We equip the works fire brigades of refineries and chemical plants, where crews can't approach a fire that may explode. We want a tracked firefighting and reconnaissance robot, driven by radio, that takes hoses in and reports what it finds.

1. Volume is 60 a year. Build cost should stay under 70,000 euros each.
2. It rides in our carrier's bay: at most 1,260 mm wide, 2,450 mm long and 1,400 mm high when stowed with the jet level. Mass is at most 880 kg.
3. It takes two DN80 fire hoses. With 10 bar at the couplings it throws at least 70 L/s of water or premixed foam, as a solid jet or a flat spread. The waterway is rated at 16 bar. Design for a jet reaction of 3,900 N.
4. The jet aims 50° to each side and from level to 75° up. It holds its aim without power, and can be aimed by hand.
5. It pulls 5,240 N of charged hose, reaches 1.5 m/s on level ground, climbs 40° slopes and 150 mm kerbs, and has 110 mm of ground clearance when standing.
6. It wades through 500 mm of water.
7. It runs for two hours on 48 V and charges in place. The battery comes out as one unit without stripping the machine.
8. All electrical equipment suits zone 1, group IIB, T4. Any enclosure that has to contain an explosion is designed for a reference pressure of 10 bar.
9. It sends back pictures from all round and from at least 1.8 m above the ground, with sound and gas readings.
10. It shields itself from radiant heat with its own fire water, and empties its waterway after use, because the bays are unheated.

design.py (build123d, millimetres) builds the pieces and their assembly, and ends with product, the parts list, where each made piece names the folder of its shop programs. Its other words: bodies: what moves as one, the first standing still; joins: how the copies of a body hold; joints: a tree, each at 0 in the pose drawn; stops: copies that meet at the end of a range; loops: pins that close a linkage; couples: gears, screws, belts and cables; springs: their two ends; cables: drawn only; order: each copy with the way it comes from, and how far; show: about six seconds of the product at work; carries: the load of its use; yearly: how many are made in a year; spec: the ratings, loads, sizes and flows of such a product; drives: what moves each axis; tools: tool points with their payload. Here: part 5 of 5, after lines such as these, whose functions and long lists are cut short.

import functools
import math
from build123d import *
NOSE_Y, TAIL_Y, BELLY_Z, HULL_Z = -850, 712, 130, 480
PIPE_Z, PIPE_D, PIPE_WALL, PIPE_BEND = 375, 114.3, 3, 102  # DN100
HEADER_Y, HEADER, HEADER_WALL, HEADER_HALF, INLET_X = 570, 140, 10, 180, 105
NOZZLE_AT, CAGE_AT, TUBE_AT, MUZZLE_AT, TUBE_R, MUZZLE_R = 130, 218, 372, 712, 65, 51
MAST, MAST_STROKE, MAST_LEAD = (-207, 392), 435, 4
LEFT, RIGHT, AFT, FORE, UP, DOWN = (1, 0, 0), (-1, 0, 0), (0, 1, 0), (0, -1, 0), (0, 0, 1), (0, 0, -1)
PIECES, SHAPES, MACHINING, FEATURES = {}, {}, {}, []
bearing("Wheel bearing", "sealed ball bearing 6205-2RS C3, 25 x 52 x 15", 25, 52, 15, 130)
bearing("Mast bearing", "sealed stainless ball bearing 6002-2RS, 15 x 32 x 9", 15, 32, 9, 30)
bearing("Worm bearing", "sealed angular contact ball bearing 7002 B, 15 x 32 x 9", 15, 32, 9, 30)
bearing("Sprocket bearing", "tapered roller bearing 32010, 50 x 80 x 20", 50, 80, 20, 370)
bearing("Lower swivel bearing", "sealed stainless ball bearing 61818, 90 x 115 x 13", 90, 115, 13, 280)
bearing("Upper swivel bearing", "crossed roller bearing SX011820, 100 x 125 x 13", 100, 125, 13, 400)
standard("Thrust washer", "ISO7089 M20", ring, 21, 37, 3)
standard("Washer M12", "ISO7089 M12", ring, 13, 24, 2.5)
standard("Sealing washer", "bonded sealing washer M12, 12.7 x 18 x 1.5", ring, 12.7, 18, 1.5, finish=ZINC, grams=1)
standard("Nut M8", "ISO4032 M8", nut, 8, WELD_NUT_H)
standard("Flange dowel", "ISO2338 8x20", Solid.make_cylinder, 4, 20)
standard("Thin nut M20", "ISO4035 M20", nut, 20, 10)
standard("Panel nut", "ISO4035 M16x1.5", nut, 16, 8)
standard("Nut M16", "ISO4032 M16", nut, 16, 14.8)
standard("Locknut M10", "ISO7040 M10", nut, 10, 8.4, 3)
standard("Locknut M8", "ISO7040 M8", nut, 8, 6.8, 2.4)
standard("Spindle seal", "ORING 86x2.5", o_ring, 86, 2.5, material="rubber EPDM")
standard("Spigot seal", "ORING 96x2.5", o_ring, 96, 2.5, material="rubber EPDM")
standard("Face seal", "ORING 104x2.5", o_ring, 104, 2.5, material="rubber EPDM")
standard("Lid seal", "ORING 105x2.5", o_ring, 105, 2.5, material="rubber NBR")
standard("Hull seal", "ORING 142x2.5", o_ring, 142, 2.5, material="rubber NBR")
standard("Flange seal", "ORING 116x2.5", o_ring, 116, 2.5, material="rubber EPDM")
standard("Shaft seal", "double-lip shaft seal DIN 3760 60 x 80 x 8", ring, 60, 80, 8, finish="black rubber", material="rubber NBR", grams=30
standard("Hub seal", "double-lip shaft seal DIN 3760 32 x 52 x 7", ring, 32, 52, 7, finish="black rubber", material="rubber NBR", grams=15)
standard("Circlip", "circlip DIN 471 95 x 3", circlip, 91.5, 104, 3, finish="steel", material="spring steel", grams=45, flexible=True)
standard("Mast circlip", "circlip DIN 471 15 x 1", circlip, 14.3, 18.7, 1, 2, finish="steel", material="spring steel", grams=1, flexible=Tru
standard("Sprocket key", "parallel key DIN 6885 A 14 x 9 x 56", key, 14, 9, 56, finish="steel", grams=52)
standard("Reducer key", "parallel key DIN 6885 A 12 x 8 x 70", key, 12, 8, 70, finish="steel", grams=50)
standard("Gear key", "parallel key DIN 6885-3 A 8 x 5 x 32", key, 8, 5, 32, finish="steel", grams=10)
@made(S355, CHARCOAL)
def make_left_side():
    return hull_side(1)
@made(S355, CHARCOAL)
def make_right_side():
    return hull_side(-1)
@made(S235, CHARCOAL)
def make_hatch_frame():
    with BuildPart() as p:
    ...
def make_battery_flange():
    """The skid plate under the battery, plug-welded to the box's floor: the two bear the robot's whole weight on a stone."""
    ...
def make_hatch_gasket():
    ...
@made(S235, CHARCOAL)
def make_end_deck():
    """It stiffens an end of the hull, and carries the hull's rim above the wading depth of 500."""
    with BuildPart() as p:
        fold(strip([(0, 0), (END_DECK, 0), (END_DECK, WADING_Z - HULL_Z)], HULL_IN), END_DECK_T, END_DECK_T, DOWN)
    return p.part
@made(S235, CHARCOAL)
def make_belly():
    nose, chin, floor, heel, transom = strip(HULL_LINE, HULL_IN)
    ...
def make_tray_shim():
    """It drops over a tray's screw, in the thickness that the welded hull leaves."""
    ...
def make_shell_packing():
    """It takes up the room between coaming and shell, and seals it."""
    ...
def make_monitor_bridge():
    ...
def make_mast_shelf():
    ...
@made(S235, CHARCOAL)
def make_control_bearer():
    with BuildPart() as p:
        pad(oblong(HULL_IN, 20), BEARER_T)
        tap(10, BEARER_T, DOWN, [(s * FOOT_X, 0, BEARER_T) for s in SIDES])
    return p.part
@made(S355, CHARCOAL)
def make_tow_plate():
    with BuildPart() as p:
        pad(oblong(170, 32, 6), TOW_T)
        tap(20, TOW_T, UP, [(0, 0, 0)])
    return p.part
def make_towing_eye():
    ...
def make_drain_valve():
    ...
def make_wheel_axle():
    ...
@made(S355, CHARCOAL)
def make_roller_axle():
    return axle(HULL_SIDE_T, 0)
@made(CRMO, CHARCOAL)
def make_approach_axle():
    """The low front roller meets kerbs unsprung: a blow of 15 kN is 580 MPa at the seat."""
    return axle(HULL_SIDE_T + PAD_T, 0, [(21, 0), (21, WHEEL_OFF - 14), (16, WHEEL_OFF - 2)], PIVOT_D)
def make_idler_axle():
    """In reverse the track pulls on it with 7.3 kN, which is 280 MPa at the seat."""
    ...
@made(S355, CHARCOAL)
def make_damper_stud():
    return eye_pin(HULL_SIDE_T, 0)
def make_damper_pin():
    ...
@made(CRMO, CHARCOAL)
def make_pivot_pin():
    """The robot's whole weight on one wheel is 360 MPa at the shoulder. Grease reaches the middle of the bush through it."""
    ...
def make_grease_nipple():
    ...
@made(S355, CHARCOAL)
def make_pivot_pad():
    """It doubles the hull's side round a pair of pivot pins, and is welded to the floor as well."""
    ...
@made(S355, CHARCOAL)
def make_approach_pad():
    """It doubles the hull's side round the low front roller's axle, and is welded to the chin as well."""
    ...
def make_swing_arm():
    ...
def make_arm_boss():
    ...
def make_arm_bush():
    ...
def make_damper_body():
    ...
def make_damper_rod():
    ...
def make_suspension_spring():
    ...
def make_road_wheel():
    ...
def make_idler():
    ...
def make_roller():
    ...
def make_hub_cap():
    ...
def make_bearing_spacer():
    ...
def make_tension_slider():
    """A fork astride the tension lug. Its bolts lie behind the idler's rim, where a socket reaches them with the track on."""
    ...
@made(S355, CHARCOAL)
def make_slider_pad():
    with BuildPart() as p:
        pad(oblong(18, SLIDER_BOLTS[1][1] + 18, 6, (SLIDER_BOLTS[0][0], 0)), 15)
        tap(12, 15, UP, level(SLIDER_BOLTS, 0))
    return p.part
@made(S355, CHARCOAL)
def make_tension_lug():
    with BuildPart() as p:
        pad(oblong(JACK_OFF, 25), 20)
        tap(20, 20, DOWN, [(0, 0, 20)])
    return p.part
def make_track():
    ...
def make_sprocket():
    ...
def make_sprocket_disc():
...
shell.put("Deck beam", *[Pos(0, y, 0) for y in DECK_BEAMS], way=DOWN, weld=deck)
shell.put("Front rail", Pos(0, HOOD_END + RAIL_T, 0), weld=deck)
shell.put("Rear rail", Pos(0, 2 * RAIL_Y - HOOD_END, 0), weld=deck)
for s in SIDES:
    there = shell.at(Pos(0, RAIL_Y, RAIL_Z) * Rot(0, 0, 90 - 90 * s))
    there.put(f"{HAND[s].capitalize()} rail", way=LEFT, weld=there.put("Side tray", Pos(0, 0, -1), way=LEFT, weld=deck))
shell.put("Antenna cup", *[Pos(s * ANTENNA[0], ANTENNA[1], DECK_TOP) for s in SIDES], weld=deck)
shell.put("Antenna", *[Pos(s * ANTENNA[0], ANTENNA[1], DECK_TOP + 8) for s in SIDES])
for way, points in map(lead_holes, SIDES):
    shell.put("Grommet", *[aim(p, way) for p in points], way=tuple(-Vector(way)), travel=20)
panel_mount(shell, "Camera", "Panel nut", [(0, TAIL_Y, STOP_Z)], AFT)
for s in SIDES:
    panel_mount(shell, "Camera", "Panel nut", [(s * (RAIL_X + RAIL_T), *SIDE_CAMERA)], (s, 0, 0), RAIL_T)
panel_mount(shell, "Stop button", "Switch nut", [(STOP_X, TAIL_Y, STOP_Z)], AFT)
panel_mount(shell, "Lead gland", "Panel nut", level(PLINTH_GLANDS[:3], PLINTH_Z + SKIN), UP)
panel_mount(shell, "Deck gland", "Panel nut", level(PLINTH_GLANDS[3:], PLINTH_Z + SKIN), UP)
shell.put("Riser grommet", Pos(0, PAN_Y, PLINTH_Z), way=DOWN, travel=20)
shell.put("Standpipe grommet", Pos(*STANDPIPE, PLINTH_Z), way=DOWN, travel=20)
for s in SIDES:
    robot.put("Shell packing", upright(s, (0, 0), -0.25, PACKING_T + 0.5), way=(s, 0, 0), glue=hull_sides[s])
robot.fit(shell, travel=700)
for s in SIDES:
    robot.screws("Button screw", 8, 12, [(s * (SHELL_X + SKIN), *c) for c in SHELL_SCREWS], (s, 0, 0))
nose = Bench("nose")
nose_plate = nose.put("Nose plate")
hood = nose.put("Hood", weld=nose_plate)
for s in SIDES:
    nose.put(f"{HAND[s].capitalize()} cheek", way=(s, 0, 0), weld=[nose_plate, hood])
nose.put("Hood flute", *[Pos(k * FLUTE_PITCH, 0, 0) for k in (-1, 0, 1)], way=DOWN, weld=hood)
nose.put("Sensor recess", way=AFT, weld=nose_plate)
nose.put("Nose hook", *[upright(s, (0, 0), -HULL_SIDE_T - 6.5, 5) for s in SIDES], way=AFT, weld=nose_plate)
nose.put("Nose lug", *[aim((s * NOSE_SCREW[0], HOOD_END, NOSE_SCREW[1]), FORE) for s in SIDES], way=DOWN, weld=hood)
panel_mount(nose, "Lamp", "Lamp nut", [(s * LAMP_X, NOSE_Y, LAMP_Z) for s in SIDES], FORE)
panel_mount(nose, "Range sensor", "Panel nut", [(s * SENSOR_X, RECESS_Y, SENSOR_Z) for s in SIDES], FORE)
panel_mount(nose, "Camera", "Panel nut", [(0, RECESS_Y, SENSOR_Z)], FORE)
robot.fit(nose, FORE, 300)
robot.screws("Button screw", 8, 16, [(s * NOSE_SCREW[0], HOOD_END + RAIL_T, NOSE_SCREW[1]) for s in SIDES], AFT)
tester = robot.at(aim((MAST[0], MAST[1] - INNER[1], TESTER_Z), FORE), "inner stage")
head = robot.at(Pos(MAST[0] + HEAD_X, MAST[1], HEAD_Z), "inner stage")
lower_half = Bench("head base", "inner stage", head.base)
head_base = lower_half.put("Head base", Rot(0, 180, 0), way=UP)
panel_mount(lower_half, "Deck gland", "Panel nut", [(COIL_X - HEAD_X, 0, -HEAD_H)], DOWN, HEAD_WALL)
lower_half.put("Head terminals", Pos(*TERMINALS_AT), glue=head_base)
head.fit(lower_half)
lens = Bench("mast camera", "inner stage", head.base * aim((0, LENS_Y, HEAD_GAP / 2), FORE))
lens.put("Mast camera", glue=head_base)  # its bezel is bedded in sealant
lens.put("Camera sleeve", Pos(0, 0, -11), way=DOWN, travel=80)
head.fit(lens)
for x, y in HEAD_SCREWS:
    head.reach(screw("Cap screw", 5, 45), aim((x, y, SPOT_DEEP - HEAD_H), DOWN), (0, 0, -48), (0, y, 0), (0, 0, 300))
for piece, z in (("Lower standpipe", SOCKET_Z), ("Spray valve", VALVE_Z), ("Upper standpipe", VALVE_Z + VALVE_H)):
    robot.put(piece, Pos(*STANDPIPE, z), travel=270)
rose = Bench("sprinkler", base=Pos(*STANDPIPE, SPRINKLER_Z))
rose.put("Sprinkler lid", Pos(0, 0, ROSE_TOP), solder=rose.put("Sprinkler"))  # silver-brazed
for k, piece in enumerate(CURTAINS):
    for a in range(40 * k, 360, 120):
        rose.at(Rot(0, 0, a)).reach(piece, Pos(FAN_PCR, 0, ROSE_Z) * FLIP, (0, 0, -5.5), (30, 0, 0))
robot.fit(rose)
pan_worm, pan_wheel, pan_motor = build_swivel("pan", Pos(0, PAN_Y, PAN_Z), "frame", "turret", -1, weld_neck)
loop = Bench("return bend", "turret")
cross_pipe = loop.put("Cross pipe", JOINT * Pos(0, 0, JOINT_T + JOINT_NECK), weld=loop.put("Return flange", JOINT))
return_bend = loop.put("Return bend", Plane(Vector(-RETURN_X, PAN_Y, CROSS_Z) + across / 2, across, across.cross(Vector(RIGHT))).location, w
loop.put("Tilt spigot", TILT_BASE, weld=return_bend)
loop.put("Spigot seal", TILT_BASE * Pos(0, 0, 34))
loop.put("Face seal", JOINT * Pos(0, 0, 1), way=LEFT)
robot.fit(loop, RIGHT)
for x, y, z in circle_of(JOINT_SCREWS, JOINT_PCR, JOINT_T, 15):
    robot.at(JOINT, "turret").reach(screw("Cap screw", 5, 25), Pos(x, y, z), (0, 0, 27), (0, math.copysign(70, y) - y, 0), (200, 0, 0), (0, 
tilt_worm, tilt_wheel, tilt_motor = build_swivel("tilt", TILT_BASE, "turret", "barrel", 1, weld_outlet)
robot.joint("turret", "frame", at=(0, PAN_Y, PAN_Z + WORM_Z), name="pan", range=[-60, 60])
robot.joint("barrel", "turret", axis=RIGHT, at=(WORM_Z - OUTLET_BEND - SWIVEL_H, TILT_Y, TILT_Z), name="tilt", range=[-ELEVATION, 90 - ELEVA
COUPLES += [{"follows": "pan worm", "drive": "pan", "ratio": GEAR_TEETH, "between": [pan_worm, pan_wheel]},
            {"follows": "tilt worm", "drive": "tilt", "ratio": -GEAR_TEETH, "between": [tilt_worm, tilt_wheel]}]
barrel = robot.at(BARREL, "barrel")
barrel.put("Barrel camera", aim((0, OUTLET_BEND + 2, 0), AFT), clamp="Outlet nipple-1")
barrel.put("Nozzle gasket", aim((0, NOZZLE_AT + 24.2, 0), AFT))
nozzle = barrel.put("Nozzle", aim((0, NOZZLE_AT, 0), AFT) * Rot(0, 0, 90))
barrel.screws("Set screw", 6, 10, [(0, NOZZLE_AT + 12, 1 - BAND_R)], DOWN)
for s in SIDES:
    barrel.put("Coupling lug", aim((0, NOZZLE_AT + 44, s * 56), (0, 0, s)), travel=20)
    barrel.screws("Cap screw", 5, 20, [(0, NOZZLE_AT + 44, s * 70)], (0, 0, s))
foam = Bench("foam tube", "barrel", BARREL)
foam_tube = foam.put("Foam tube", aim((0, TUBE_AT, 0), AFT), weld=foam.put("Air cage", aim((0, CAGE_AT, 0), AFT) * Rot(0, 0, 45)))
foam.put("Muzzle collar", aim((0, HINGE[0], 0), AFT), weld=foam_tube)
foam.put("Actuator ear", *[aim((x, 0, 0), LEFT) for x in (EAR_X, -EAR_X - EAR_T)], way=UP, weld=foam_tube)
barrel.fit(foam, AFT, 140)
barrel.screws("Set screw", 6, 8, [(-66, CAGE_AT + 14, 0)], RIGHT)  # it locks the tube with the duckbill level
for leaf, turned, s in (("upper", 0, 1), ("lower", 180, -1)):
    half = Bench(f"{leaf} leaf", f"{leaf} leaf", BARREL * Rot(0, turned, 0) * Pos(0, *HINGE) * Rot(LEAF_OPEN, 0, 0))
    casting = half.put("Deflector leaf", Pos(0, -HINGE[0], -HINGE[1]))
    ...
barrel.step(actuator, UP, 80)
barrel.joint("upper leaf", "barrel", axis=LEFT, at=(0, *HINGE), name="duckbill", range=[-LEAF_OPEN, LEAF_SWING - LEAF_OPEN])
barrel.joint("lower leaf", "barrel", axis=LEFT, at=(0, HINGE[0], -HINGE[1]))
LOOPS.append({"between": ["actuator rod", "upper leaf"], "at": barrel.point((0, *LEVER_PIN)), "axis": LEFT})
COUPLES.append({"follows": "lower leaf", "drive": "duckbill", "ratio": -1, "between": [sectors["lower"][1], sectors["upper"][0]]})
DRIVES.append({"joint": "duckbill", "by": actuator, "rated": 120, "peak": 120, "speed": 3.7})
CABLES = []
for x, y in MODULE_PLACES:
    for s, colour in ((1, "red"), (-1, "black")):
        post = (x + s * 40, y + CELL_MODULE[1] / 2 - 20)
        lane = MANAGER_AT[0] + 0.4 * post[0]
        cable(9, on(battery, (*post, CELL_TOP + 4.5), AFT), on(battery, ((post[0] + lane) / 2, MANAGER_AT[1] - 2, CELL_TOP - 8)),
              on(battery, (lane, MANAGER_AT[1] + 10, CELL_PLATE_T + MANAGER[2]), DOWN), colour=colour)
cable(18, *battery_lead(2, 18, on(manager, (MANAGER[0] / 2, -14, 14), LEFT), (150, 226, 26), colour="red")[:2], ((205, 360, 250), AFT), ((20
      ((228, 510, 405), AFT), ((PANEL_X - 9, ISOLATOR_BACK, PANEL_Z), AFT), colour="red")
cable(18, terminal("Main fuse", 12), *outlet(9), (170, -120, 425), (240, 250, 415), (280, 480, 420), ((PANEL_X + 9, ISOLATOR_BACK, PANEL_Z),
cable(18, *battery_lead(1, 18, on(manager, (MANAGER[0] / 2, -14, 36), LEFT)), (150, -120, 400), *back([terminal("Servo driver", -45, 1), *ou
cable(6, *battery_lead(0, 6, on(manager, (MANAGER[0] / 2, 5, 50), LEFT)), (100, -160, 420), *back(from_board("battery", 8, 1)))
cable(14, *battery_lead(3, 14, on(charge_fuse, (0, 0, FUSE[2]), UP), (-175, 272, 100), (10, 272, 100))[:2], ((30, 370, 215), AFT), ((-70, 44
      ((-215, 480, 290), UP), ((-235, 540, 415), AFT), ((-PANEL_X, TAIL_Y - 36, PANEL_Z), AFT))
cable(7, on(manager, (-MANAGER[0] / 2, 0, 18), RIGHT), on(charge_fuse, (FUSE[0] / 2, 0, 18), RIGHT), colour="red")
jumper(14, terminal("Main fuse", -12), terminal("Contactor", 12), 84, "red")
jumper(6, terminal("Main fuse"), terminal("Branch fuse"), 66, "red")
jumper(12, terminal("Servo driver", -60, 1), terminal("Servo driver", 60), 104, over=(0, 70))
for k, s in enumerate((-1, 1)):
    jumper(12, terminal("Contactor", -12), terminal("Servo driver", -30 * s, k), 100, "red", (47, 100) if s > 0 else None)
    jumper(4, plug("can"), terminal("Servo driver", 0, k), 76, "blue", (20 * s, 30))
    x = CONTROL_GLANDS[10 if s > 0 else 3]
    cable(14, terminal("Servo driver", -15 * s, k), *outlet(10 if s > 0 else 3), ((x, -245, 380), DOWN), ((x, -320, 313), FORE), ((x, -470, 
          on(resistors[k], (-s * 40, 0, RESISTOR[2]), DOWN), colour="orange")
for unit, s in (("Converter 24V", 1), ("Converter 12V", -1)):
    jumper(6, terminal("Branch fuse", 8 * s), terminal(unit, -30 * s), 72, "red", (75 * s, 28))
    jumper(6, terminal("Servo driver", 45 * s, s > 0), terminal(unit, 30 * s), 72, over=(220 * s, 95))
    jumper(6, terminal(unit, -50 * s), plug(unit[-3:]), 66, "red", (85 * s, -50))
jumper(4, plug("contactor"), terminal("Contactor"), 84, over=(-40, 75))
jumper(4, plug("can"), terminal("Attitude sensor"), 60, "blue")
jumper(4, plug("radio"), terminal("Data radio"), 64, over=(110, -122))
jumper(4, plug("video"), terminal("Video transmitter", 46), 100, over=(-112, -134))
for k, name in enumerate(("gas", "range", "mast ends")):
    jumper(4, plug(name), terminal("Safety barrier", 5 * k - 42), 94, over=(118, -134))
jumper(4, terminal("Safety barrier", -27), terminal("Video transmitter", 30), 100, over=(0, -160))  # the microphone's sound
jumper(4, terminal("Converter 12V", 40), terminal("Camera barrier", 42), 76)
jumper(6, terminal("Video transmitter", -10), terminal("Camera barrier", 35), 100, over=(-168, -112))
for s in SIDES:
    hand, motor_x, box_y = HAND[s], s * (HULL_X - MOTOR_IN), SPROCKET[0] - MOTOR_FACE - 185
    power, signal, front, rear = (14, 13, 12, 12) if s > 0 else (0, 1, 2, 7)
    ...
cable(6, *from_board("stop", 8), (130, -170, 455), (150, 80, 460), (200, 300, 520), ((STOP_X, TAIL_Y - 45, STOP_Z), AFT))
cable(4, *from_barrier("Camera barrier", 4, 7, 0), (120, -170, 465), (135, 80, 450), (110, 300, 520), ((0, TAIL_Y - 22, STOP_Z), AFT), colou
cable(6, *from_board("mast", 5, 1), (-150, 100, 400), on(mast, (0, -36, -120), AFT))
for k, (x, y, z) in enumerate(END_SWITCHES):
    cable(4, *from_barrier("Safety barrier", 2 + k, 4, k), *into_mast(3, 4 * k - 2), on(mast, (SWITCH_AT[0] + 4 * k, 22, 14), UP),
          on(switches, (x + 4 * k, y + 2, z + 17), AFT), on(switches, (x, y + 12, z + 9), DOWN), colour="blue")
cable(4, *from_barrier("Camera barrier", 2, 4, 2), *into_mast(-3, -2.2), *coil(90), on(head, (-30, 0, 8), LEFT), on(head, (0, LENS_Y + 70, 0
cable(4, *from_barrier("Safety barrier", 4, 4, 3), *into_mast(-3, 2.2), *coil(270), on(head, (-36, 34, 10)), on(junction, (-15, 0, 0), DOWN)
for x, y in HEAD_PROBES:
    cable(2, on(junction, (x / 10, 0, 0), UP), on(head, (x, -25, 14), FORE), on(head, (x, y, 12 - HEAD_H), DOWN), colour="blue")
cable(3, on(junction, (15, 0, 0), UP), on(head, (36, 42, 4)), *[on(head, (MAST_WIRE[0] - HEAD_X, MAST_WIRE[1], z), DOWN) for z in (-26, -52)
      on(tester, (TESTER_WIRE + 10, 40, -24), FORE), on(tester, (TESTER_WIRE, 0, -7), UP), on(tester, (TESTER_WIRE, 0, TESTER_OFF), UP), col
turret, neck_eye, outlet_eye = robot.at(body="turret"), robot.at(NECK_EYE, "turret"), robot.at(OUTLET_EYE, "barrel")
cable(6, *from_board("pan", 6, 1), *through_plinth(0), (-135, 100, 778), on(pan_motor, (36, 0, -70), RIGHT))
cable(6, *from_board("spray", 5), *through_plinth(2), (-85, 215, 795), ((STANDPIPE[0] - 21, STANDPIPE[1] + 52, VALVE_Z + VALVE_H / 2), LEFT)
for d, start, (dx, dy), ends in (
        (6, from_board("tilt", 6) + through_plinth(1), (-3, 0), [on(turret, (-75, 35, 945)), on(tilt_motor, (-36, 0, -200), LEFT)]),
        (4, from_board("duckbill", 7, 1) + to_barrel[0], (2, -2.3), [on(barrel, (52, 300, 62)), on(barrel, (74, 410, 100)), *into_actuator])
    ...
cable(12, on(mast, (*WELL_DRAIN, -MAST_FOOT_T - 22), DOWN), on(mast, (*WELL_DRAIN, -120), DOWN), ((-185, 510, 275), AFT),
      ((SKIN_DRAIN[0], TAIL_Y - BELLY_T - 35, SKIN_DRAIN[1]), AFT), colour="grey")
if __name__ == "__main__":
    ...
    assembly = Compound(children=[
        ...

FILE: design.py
        *[place * SHAPES["Cap screw M8x8"]() for place in PLACES["Cap screw M8x8"]],  # Cap screw M8x8
        *[place * make_drain_valve() for place in PLACES["Drain valve"]],  # Drain valve
        *[place * make_towing_eye() for place in PLACES["Towing eye"]],  # Towing eye
        *[place * make_bearing_housing() for place in PLACES["Bearing housing"]],  # Bearing housing
        *[place * SHAPES["Sprocket bearing inner"]() for place in PLACES["Sprocket bearing inner"]],  # Sprocket bearing inner
        *[place * SHAPES["Sprocket bearing outer"]() for place in PLACES["Sprocket bearing outer"]],  # Sprocket bearing outer
        *[place * SHAPES["Shaft seal"]() for place in PLACES["Shaft seal"]],  # Shaft seal
        *[place * make_sprocket_shaft() for place in PLACES["Sprocket shaft"]],  # Sprocket shaft
        *[place * SHAPES["Shaft nut"]() for place in PLACES["Shaft nut"]],  # Shaft nut
        *[place * SHAPES["Reducer key"]() for place in PLACES["Reducer key"]],  # Reducer key
        *[place * SHAPES["Sprocket key"]() for place in PLACES["Sprocket key"]],  # Sprocket key
        *[place * SHAPES["Hull seal"]() for place in PLACES["Hull seal"]],  # Hull seal
        *[place * make_reducer_case() for place in PLACES["Reducer case"]],  # Reducer case
        *[place * make_reducer_output() for place in PLACES["Reducer output"]],  # Reducer output
        *[place * make_reducer_input() for place in PLACES["Reducer input"]],  # Reducer input
        *[place * SHAPES["Sealing washer"]() for place in PLACES["Sealing washer"]],  # Sealing washer
        *[place * SHAPES["Cap screw M12x40"]() for place in PLACES["Cap screw M12x40"]],  # Cap screw M12x40
        *[place * make_sprocket_hub() for place in PLACES["Sprocket hub"]],  # Sprocket hub
        *[place * make_sprocket() for place in PLACES["Sprocket"]],  # Sprocket
        *[place * make_sprocket_disc() for place in PLACES["Sprocket disc"]],  # Sprocket disc
        *[place * make_sprocket_washer() for place in PLACES["Sprocket washer"]],  # Sprocket washer
        *[place * SHAPES["Hex bolt M16x35"]() for place in PLACES["Hex bolt M16x35"]],  # Hex bolt M16x35
        *[place * make_tension_slider() for place in PLACES["Tension slider"]],  # Tension slider
        *[place * make_idler_axle() for place in PLACES["Idler axle"]],  # Idler axle
        *[place * SHAPES["Washer M12"]() for place in PLACES["Washer M12"]],  # Washer M12
        *[place * SHAPES["Hex bolt M12x45"]() for place in PLACES["Hex bolt M12x45"]],  # Hex bolt M12x45
        *[place * SHAPES["Hex bolt M20x90"]() for place in PLACES["Hex bolt M20x90"]],  # Hex bolt M20x90
        *[place * SHAPES["Thin nut M20"]() for place in PLACES["Thin nut M20"]],  # Thin nut M20
        *[place * make_swing_arm() for place in PLACES["Swing arm"]],  # Swing arm
        *[place * make_arm_boss() for place in PLACES["Arm boss"]],  # Arm boss
        *[place * make_wheel_axle() for place in PLACES["Wheel axle"]],  # Wheel axle
        *[place * make_damper_pin() for place in PLACES["Damper pin"]],  # Damper pin
        *[place * make_arm_bush() for place in PLACES["Arm bush"]],  # Arm bush
        *[place * SHAPES["Thrust washer"]() for place in PLACES["Thrust washer"]],  # Thrust washer
        *[place * SHAPES["Axle nut"]() for place in PLACES["Axle nut"]],  # Axle nut
        *[place * make_grease_nipple() for place in PLACES["Grease nipple"]],  # Grease nipple
        *[place * make_damper_body() for place in PLACES["Damper body"]],  # Damper body
        *[place * make_damper_rod() for place in PLACES["Damper rod"]],  # Damper rod
        *[place * make_suspension_spring() for place in PLACES["Suspension spring"]],  # Suspension spring
        *[place * SHAPES["Spring nut"]() for place in PLACES["Spring nut"]],  # Spring nut
        *[place * make_damper_nut() for place in PLACES["Damper nut"]],  # Damper nut
        *[place * make_road_wheel() for place in PLACES["Road wheel"]],  # Road wheel
        *[place * SHAPES["Wheel bearing inner"]() for place in PLACES["Wheel bearing inner"]],  # Wheel bearing inner
        *[place * SHAPES["Wheel bearing outer"]() for place in PLACES["Wheel bearing outer"]],  # Wheel bearing outer
        *[place * make_bearing_spacer() for place in PLACES["Bearing spacer"]],  # Bearing spacer
        *[place * SHAPES["Hub seal"]() for place in PLACES["Hub seal"]],  # Hub seal
        *[place * make_hub_cap() for place in PLACES["Hub cap"]],  # Hub cap
        *[place * SHAPES["Button screw M4x25"]() for place in PLACES["Button screw M4x25"]],  # Button screw M4x25
        *[place * make_roller() for place in PLACES["Roller"]],  # Roller
        *[place * make_idler() for place in PLACES["Idler"]],  # Idler
        *[place * make_track() for place in PLACES["Track"]],  # Track
        *[place * make_left_skirt() for place in PLACES["Left skirt"]],  # Left skirt
        *[place * make_skirt_rim() for place in PLACES["Skirt rim"]],  # Skirt rim
        *[place * make_skirt_lug() for place in PLACES["Skirt lug"]],  # Skirt lug
        *[place * make_track_motor() for place in PLACES["Track motor"]],  # Track motor
        *[place * make_track_motor_rotor() for place in PLACES["Track motor rotor"]],  # Track motor rotor
        *[place * SHAPES["Cap screw M8x25"]() for place in PLACES["Cap screw M8x25"]],  # Cap screw M8x25
        *[place * make_right_skirt() for place in PLACES["Right skirt"]],  # Right skirt
        *[place * make_drain_barb() for place in PLACES["Drain barb"]],  # Drain barb
        *[place * make_brake_resistor() for place in PLACES["Brake resistor"]],  # Brake resistor
        *[place * SHAPES["Cap screw M8x10"]() for place in PLACES["Cap screw M8x10"]],  # Cap screw M8x10
        *[place * make_battery_box() for place in PLACES["Battery box"]],  # Battery box
        *[place * make_battery_rim() for place in PLACES["Battery rim"]],  # Battery rim
        *[place * make_battery_gland_plate() for place in PLACES["Battery gland plate"]],  # Battery gland plate
        *[place * make_battery_flange() for place in PLACES["Battery flange"]],  # Battery flange
        *[place * make_cell_frame() for place in PLACES["Cell frame"]],  # Cell frame
        *[place * make_battery_stay() for place in PLACES["Battery stay"]],  # Battery stay
        *[place * make_cell_pad() for place in PLACES["Cell pad"]],  # Cell pad
        *[place * make_cell_packing() for place in PLACES["Cell packing"]],  # Cell packing
        *[place * make_cell_module() for place in PLACES["Cell module"]],  # Cell module
        *[place * make_cell_clamp() for place in PLACES["Cell clamp"]],  # Cell clamp
        *[place * SHAPES["Cap screw M8x120"]() for place in PLACES["Cap screw M8x120"]],  # Cap screw M8x120
        *[place * make_battery_manager() for place in PLACES["Battery manager"]],  # Battery manager
        *[place * SHAPES["Cap screw M4x10"]() for place in PLACES["Cap screw M4x10"]],  # Cap screw M4x10
        *[place * SHAPES["Charge fuse"]() for place in PLACES["Charge fuse"]],  # Charge fuse
        *[place * SHAPES["Pilot socket"]() for place in PLACES["Pilot socket"]],  # Pilot socket
        *[place * SHAPES["Power socket"]() for place in PLACES["Power socket"]],  # Power socket
        *[place * SHAPES["Pilot plug"]() for place in PLACES["Pilot plug"]],  # Pilot plug
        *[place * SHAPES["Power plug"]() for place in PLACES["Power plug"]],  # Power plug
        *[place * make_battery_gasket() for place in PLACES["Battery gasket"]],  # Battery gasket
        *[place * make_battery_lid() for place in PLACES["Battery lid"]],  # Battery lid
        *[place * SHAPES["Cap screw M10x25"]() for place in PLACES["Cap screw M10x25"]],  # Cap screw M10x25
        *[place * SHAPES["Hex bolt M12x35"]() for place in PLACES["Hex bolt M12x35"]],  # Hex bolt M12x35
        *[place * make_breather() for place in PLACES["Breather"]],  # Breather
        *[place * make_hatch_gasket() for place in PLACES["Hatch gasket"]],  # Hatch gasket
        *[place * SHAPES["Countersunk screw M6x16"]() for place in PLACES["Countersunk screw M6x16"]],  # Countersunk screw M6x16
        *[place * make_header() for place in PLACES["Header"]],  # Header
        *[place * make_header_cap() for place in PLACES["Header cap"]],  # Header cap
        *[place * make_drain_nipple() for place in PLACES["Drain nipple"]],  # Drain nipple
        *[place * make_inlet_nipple() for place in PLACES["Inlet nipple"]],  # Inlet nipple
        *[place * make_main_pipe() for place in PLACES["Main pipe"]],  # Main pipe
        *[place * make_spray_socket() for place in PLACES["Spray socket"]],  # Spray socket
        *[place * make_riser_elbow() for place in PLACES["Riser elbow"]],  # Riser elbow
        *[place * make_pipe_flange() for place in PLACES["Pipe flange"]],  # Pipe flange
        *[place * make_inlet_gasket() for place in PLACES["Inlet gasket"]],  # Inlet gasket
        *[place * make_drain_gasket() for place in PLACES["Drain gasket"]],  # Drain gasket
        *[place * make_frost_drain() for place in PLACES["Frost drain"]],  # Frost drain
        *[place * make_coupling_gasket() for place in PLACES["Coupling gasket"]],  # Coupling gasket
        *[place * make_hose_inlet() for place in PLACES["Hose inlet"]],  # Hose inlet
        *[place * make_monitor_bridge() for place in PLACES["Monitor bridge"]],  # Monitor bridge
        *[place * SHAPES["Countersunk screw M10x30"]() for place in PLACES["Countersunk screw M10x30"]],  # Countersunk screw M10x30
        *[place * make_tray_shim() for place in PLACES["Tray shim"]],  # Tray shim
        *[place * SHAPES["Locknut M10"]() for place in PLACES["Locknut M10"]],  # Locknut M10
        *[place * make_mast_shelf() for place in PLACES["Mast shelf"]],  # Mast shelf
        *[place * SHAPES["Nut M8"]() for place in PLACES["Nut M8"]],  # Nut M8
        *[place * make_monitor_flange() for place in PLACES["Monitor flange"]],  # Monitor flange
        *[place * make_riser() for place in PLACES["Riser"]],  # Riser
        *[place * SHAPES["Flange seal"]() for place in PLACES["Flange seal"]],  # Flange seal
        *[place * SHAPES["Spigot seal"]() for place in PLACES["Spigot seal"]],  # Spigot seal
        *[place * SHAPES["Hex bolt M16x65"]() for place in PLACES["Hex bolt M16x65"]],  # Hex bolt M16x65
        *[place * SHAPES["Nut M16"]() for place in PLACES["Nut M16"]],  # Nut M16
        *[place * make_isolator() for place in PLACES["Isolator"]],  # Isolator
        *[place * SHAPES["Switch nut"]() for place in PLACES["Switch nut"]],  # Switch nut
        *[place * make_charge_socket() for place in PLACES["Charge socket"]],  # Charge socket
        *[place * make_box_mount() for place in PLACES["Box mount"]],  # Box mount
        *[place * make_control_box() for place in PLACES["Control box"]],  # Control box
        *[place * make_control_rim() for place in PLACES["Control rim"]],  # Control rim
        *[place * make_control_gland_plate() for place in PLACES["Control gland plate"]],  # Control gland plate
        *[place * make_box_foot() for place in PLACES["Box foot"]],  # Box foot
        *[place * make_mounting_plate() for place in PLACES["Mounting plate"]],  # Mounting plate
        *[place * make_control_stay() for place in PLACES["Control stay"]],  # Control stay
        *[place * SHAPES["Motor gland"]() for place in PLACES["Motor gland"]],  # Motor gland
        *[place * SHAPES["Twin gland"]() for place in PLACES["Twin gland"]],  # Twin gland
        *[place * SHAPES["Box gland"]() for place in PLACES["Box gland"]],  # Box gland
        *[place * SHAPES["Resistor gland"]() for place in PLACES["Resistor gland"]],  # Resistor gland
        *[place * SHAPES["Servo driver"]() for place in PLACES["Servo driver"]],  # Servo driver
        *[place * SHAPES["Cap screw M4x8"]() for place in PLACES["Cap screw M4x8"]],  # Cap screw M4x8
        *[place * SHAPES["Contactor"]() for place in PLACES["Contactor"]],  # Contactor
        *[place * SHAPES["Main fuse"]() for place in PLACES["Main fuse"]],  # Main fuse
        *[place * SHAPES["Attitude sensor"]() for place in PLACES["Attitude sensor"]],  # Attitude sensor
        *[place * SHAPES["Branch fuse"]() for place in PLACES["Branch fuse"]],  # Branch fuse
        *[place * SHAPES["Converter 24V"]() for place in PLACES["Converter 24V"]],  # Converter 24V
        *[place * SHAPES["Converter 12V"]() for place in PLACES["Converter 12V"]],  # Converter 12V
        *[place * SHAPES["Data radio"]() for place in PLACES["Data radio"]],  # Data radio
        *[place * SHAPES["Safety barrier"]() for place in PLACES["Safety barrier"]],  # Safety barrier
        *[place * SHAPES["Camera barrier"]() for place in PLACES["Camera barrier"]],  # Camera barrier
        *[place * SHAPES["Video transmitter"]() for place in PLACES["Video transmitter"]],  # Video transmitter
        *[place * make_board_spacer() for place in PLACES["Board spacer"]],  # Board spacer
        *[place * make_controller_board() for place in PLACES["Controller board"]],  # Controller board
        *[place * SHAPES["Cap screw M3x6"]() for place in PLACES["Cap screw M3x6"]],  # Cap screw M3x6
        *[place * make_control_gasket() for place in PLACES["Control gasket"]],  # Control gasket
        *[place * make_control_lid() for place in PLACES["Control lid"]],  # Control lid
        *[place * SHAPES["Cap screw M10x16"]() for place in PLACES["Cap screw M10x16"]],  # Cap screw M10x16
        *[place * make_inner_screw() for place in PLACES["Inner screw"]],  # Inner screw
        *[place * make_lower_nut() for place in PLACES["Lower nut"]],  # Lower nut
        *[place * make_outer_screw() for place in PLACES["Outer screw"]],  # Outer screw
        *[place * make_upper_nut() for place in PLACES["Upper nut"]],  # Upper nut
        *[place * make_lower_shoe() for place in PLACES["Lower shoe"]],  # Lower shoe
        *[place * make_switch_magnet() for place in PLACES["Switch magnet"]],  # Switch magnet
        *[place * SHAPES["Cap screw M4x20"]() for place in PLACES["Cap screw M4x20"]],  # Cap screw M4x20
        *[place * make_upper_shoe() for place in PLACES["Upper shoe"]],  # Upper shoe
        *[place * SHAPES["Cap screw M4x16"]() for place in PLACES["Cap screw M4x16"]],  # Cap screw M4x16
        *[place * make_inner_stage() for place in PLACES["Inner stage"]],  # Inner stage
        *[place * make_stage_plug() for place in PLACES["Stage plug"]],  # Stage plug
        *[place * make_tester_block() for place in PLACES["Tester block"]],  # Tester block
        *[place * SHAPES["Countersunk screw M4x12"]() for place in PLACES["Countersunk screw M4x12"]],  # Countersunk screw M4x12
        *[place * make_middle_stage() for place in PLACES["Middle stage"]],  # Middle stage
        *[place * make_stage_liner() for place in PLACES["Stage liner"]],  # Stage liner
        *[place * make_mast_foot() for place in PLACES["Mast foot"]],  # Mast foot
        *[place * make_mast_column() for place in PLACES["Mast column"]],  # Mast column
        *[place * make_slot_plate() for place in PLACES["Slot plate"]],  # Slot plate
        *[place * make_mast_collar() for place in PLACES["Mast collar"]],  # Mast collar
        *[place * make_hose_barb() for place in PLACES["Hose barb"]],  # Hose barb
        *[place * make_switch_strip() for place in PLACES["Switch strip"]],  # Switch strip
        *[place * make_end_switch() for place in PLACES["End switch"]],  # End switch
        *[place * SHAPES["Mast bearing inner"]() for place in PLACES["Mast bearing inner"]],  # Mast bearing inner
        *[place * SHAPES["Mast bearing outer"]() for place in PLACES["Mast bearing outer"]],  # Mast bearing outer
        *[place * SHAPES["Mast circlip"]() for place in PLACES["Mast circlip"]],  # Mast circlip
        *[place * make_mast_spacer() for place in PLACES["Mast spacer"]],  # Mast spacer
        *[place * make_column_liner() for place in PLACES["Column liner"]],  # Column liner
        *[place * SHAPES["Mast motor"]() for place in PLACES["Mast motor"]],  # Mast motor
        *[place * SHAPES["Mast motor output"]() for place in PLACES["Mast motor output"]],  # Mast motor output
        *[place * SHAPES["Cap screw M8x30"]() for place in PLACES["Cap screw M8x30"]],  # Cap screw M8x30
        *[place * make_deck() for place in PLACES["Deck"]],  # Deck
        *[place * make_long_groove() for place in PLACES["Long groove"]],  # Long groove
        *[place * make_short_groove() for place in PLACES["Short groove"]],  # Short groove
        *[place * make_tail() for place in PLACES["Tail"]],  # Tail
        *[place * make_plinth() for place in PLACES["Plinth"]],  # Plinth
        *[place * make_deck_beam() for place in PLACES["Deck beam"]],  # Deck beam
        *[place * make_front_rail() for place in PLACES["Front rail"]],  # Front rail
        *[place * make_rear_rail() for place in PLACES["Rear rail"]],  # Rear rail
        *[place * make_side_tray() for place in PLACES["Side tray"]],  # Side tray
        *[place * make_left_rail() for place in PLACES["Left rail"]],  # Left rail
        *[place * make_right_rail() for place in PLACES["Right rail"]],  # Right rail
        *[place * make_antenna_cup() for place in PLACES["Antenna cup"]],  # Antenna cup
        *[place * make_antenna() for place in PLACES["Antenna"]],  # Antenna
        *[place * make_grommet() for place in PLACES["Grommet"]],  # Grommet
        *[place * make_camera() for place in PLACES["Camera"]],  # Camera
        *[place * SHAPES["Panel nut"]() for place in PLACES["Panel nut"]],  # Panel nut
        *[place * make_stop_button() for place in PLACES["Stop button"]],  # Stop button
        *[place * SHAPES["Lead gland"]() for place in PLACES["Lead gland"]],  # Lead gland
        *[place * SHAPES["Deck gland"]() for place in PLACES["Deck gland"]],  # Deck gland
        *[place * SHAPES["Riser grommet"]() for place in PLACES["Riser grommet"]],  # Riser grommet
        *[place * SHAPES["Standpipe grommet"]() for place in PLACES["Standpipe grommet"]],  # Standpipe grommet
        *[place * make_shell_packing() for place in PLACES["Shell packing"]],  # Shell packing
        *[place * SHAPES["Button screw M8x12"]() for place in PLACES["Button screw M8x12"]],  # Button screw M8x12
        *[place * make_nose_plate() for place in PLACES["Nose plate"]],  # Nose plate
        *[place * make_hood() for place in PLACES["Hood"]],  # Hood
        *[place * make_left_cheek() for place in PLACES["Left cheek"]],  # Left cheek
        *[place * make_right_cheek() for place in PLACES["Right cheek"]],  # Right cheek
        *[place * make_hood_flute() for place in PLACES["Hood flute"]],  # Hood flute
        *[place * make_sensor_recess() for place in PLACES["Sensor recess"]],  # Sensor recess
        *[place * make_nose_hook() for place in PLACES["Nose hook"]],  # Nose hook
        *[place * make_nose_lug() for place in PLACES["Nose lug"]],  # Nose lug
        *[place * make_lamp() for place in PLACES["Lamp"]],  # Lamp
        *[place * SHAPES["Lamp nut"]() for place in PLACES["Lamp nut"]],  # Lamp nut
        *[place * make_range_sensor() for place in PLACES["Range sensor"]],  # Range sensor
        *[place * SHAPES["Button screw M8x16"]() for place in PLACES["Button screw M8x16"]],  # Button screw M8x16
        *[place * SHAPES["Cable bush"]() for place in PLACES["Cable bush"]],  # Cable bush
        *[place * make_gas_tester() for place in PLACES["Gas tester"]],  # Gas tester
        *[place * SHAPES["Cap screw M5x16"]() for place in PLACES["Cap screw M5x16"]],  # Cap screw M5x16
        *[place * make_probe() for place in PLACES["Probe"]],  # Probe
        *[place * make_head_base() for place in PLACES["Head base"]],  # Head base
        *[place * make_head_terminals() for place in PLACES["Head terminals"]],  # Head terminals
        *[place * SHAPES["Microphone"]() for place in PLACES["Microphone"]],  # Microphone
        *[place * SHAPES["Thermometer"]() for place in PLACES["Thermometer"]],  # Thermometer
        *[place * make_mast_camera() for place in PLACES["Mast camera"]],  # Mast camera
        *[place * SHAPES["Camera sleeve"]() for place in PLACES["Camera sleeve"]],  # Camera sleeve
        *[place * make_head_gasket() for place in PLACES["Head gasket"]],  # Head gasket
        *[place * make_head_cover() for place in PLACES["Head cover"]],  # Head cover
        *[place * SHAPES["Cap screw M5x45"]() for place in PLACES["Cap screw M5x45"]],  # Cap screw M5x45
        *[place * make_lower_standpipe() for place in PLACES["Lower standpipe"]],  # Lower standpipe
        *[place * make_spray_valve() for place in PLACES["Spray valve"]],  # Spray valve
        *[place * make_upper_standpipe() for place in PLACES["Upper standpipe"]],  # Upper standpipe
        *[place * make_sprinkler() for place in PLACES["Sprinkler"]],  # Sprinkler
        *[place * make_sprinkler_lid() for place in PLACES["Sprinkler lid"]],  # Sprinkler lid
        *[place * SHAPES["Outer fan nozzle"]() for place in PLACES["Outer fan nozzle"]],  # Outer fan nozzle
        *[place * SHAPES["Middle fan nozzle"]() for place in PLACES["Middle fan nozzle"]],  # Middle fan nozzle
        *[place * SHAPES["Inner fan nozzle"]() for place in PLACES["Inner fan nozzle"]],  # Inner fan nozzle
        *[place * make_spindle() for place in PLACES["Spindle"]],  # Spindle
        *[place * make_neck_elbow() for place in PLACES["Neck elbow"]],  # Neck elbow
        *[place * make_neck_flange() for place in PLACES["Neck flange"]],  # Neck flange
        *[place * make_cable_eye() for place in PLACES["Cable eye"]],  # Cable eye
        *[place * SHAPES["Flange dowel"]() for place in PLACES["Flange dowel"]],  # Flange dowel
        *[place * make_swivel_lid() for place in PLACES["Swivel lid"]],  # Swivel lid
        *[place * SHAPES["Lid seal"]() for place in PLACES["Lid seal"]],  # Lid seal
        *[place * SHAPES["Upper swivel bearing inner"]() for place in PLACES["Upper swivel bearing inner"]],  # Upper swivel bearing inner
        *[place * SHAPES["Upper swivel bearing outer"]() for place in PLACES["Upper swivel bearing outer"]],  # Upper swivel bearing outer
        *[place * SHAPES["Gear key"]() for place in PLACES["Gear key"]],  # Gear key
        *[place * make_worm_wheel() for place in PLACES["Worm wheel"]],  # Worm wheel
        *[place * SHAPES["Circlip"]() for place in PLACES["Circlip"]],  # Circlip
        *[place * SHAPES["Lower swivel bearing inner"]() for place in PLACES["Lower swivel bearing inner"]],  # Lower swivel bearing inner
        *[place * SHAPES["Lower swivel bearing outer"]() for place in PLACES["Lower swivel bearing outer"]],  # Lower swivel bearing outer
        *[place * SHAPES["Spindle seal"]() for place in PLACES["Spindle seal"]],  # Spindle seal
        *[place * make_swivel_housing() for place in PLACES["Swivel housing"]],  # Swivel housing
        *[place * make_worm_case() for place in PLACES["Worm case"]],  # Worm case
        *[place * SHAPES["Button screw M6x5"]() for place in PLACES["Button screw M6x5"]],  # Button screw M6x5
        *[place * SHAPES["Button screw M4x16"]() for place in PLACES["Button screw M4x16"]],  # Button screw M4x16
        *[place * make_worm() for place in PLACES["Worm"]],  # Worm
        *[place * SHAPES["Worm bearing inner"]() for place in PLACES["Worm bearing inner"]],  # Worm bearing inner
        *[place * SHAPES["Worm bearing outer"]() for place in PLACES["Worm bearing outer"]],  # Worm bearing outer
        *[place * make_worm_cover() for place in PLACES["Worm cover"]],  # Worm cover
        *[place * SHAPES["Button screw M4x12"]() for place in PLACES["Button screw M4x12"]],  # Button screw M4x12
        *[place * make_handwheel() for place in PLACES["Handwheel"]],  # Handwheel
        *[place * SHAPES["Handwheel pin"]() for place in PLACES["Handwheel pin"]],  # Handwheel pin
        *[place * make_motor_bell() for place in PLACES["Motor bell"]],  # Motor bell
        *[place * SHAPES["Set screw M8x25"]() for place in PLACES["Set screw M8x25"]],  # Set screw M8x25
        *[place * SHAPES["Swivel motor"]() for place in PLACES["Swivel motor"]],  # Swivel motor
        *[place * SHAPES["Swivel motor output"]() for place in PLACES["Swivel motor output"]],  # Swivel motor output
        *[place * make_return_flange() for place in PLACES["Return flange"]],  # Return flange
        *[place * make_cross_pipe() for place in PLACES["Cross pipe"]],  # Cross pipe
        *[place * make_return_bend() for place in PLACES["Return bend"]],  # Return bend
        *[place * make_tilt_spigot() for place in PLACES["Tilt spigot"]],  # Tilt spigot
        *[place * SHAPES["Face seal"]() for place in PLACES["Face seal"]],  # Face seal
        *[place * SHAPES["Cap screw M5x25"]() for place in PLACES["Cap screw M5x25"]],  # Cap screw M5x25
        *[place * make_outlet_elbow() for place in PLACES["Outlet elbow"]],  # Outlet elbow
        *[place * make_outlet_nipple() for place in PLACES["Outlet nipple"]],  # Outlet nipple
        *[place * make_barrel_camera() for place in PLACES["Barrel camera"]],  # Barrel camera
        *[place * make_nozzle_gasket() for place in PLACES["Nozzle gasket"]],  # Nozzle gasket
        *[place * make_nozzle() for place in PLACES["Nozzle"]],  # Nozzle
        *[place * SHAPES["Set screw M6x10"]() for place in PLACES["Set screw M6x10"]],  # Set screw M6x10
        *[place * make_coupling_lug() for place in PLACES["Coupling lug"]],  # Coupling lug
        *[place * SHAPES["Cap screw M5x20"]() for place in PLACES["Cap screw M5x20"]],  # Cap screw M5x20
        *[place * make_air_cage() for place in PLACES["Air cage"]],  # Air cage
        *[place * make_foam_tube() for place in PLACES["Foam tube"]],  # Foam tube
        *[place * make_muzzle_collar() for place in PLACES["Muzzle collar"]],  # Muzzle collar
        *[place * make_actuator_ear() for place in PLACES["Actuator ear"]],  # Actuator ear
        *[place * SHAPES["Set screw M6x8"]() for place in PLACES["Set screw M6x8"]],  # Set screw M6x8
        *[place * make_deflector_leaf() for place in PLACES["Deflector leaf"]],  # Deflector leaf
        *[place * make_upper_sector() for place in PLACES["Upper sector"]],  # Upper sector
        *[place * SHAPES["Hinge pin"]() for place in PLACES["Hinge pin"]],  # Hinge pin
        *[place * SHAPES["Locknut M8"]() for place in PLACES["Locknut M8"]],  # Locknut M8
        *[place * make_lower_sector() for place in PLACES["Lower sector"]],  # Lower sector
        *[place * make_actuator() for place in PLACES["Actuator"]],  # Actuator
        *[place * make_actuator_rod() for place in PLACES["Actuator rod"]],  # Actuator rod
        *[place * SHAPES["Ear pin"]() for place in PLACES["Ear pin"]],  # Ear pin
        *[place * SHAPES["Actuator gland"]() for place in PLACES["Actuator gland"]],  # Actuator gland
    ])

product = {
    "name": "Tracked firefighting and reconnaissance robot",
    "yearly": 60,
    "pieces": PIECES,
    "bodies": BODIES,
    "joins": JOINS,
    "joints": JOINTS,
    "stops": STOPS,
    "loops": LOOPS,
    "couples": COUPLES,
    "springs": SPRINGS,
    "drives": DRIVES,
    "tools": [{"on": foam_tube, "at": barrel.point((0, MUZZLE_AT, 0)), "payload_kg": 5}],  # the water in the barrel
    # 48 V, 400 A: four modules, management unit, plugs, isolator, main fuse (95 mm2); then a 20 A fuse for both converters, and the
    #   contactor, which feeds the servo drivers. Each driver (80 A, 200 A peak) runs one track motor (orange, 3 x 16 mm2), reads its
    #   encoder (green) and brakes into a resistor of its own (4.2 kW at 56 V). The charging socket (40 A, 2 x 6 mm2) goes through a
    #   50 A fuse to the management unit's charging port, which is dead until a charger answers.
    # 24 V, 20 A: converter to the controller board. Four bridges (10 A peak) run the pan, tilt and mast motors (2.9 A) and the actuator
    #   (1.7 A), whose encoders answer on CAN in the same cables. Five switched outputs: brakes, contactor, spray valve, lamps.
    #   Brakes and contactor are fed through the stop button, which also takes the supply off the four bridges.
    # 12 V, 10 A: converter to the camera barrier and to the board; from there attitude sensor, data radio, video transmitter and safety barrier.
    # Ex ib, 12 V, 0.3 A a channel, one channel to each device: the camera barrier feeds the seven cameras and passes their video to the
    #   transmitter; the safety barrier serves range sensors, mast end switches, gas tester, microphone and thermometer. These leads are
    #   screened, and blue, or black with blue sleeves at their ends where they run in the open. The radios' antenna ports are Ex ib too.
    #   Gas tester and thermometer answer on CAN; the microphone's sound goes from the barrier to the video transmitter.
    #   Every other lead that leaves an enclosure ends in a flameproof unit or an encapsulated braking resistor.
    "cables": CABLES,
    "order": robot.steps,
    "carries": [{"on": [deck], "newtons": 1000}],
    "show": [
        {"move": {"left sprocket": 360, "right sprocket": 360}, "seconds": 1.5},
        {"move": {"mast": MAST_STROKE, "pan": 45, "tilt": 25, "duckbill": 9}, "seconds": 2},
        {"move": {"pan": -45, "tilt": -15, "duckbill": -2}, "seconds": 2},
        {"move": {"mast": 0, "pan": 0, "tilt": 0, "duckbill": 0}, "seconds": 1.5},
    ],
    "spec": {
        "grams": 880000, "size": [1260, None, None], "volts": 48, "run_hours": 2,
        "loads": [{"on": nozzle, "newtons": 3900, "way": barrel.way(FORE)}, {"on": towing_eye, "newtons": 5240, "way": AFT}, {"in": header, "bar": 16},
                  {"in": "Battery box-1", "bar": 10}, {"in": "Control box-1", "bar": 10}],
        "flows": [{"of": "water", "bar": 10, "in": [INLET_X, TAIL_Y + 130, PIPE_Z], "out": barrel.point((0, NOZZLE_AT + 205, 0)), "bore": 48}],
    },
}
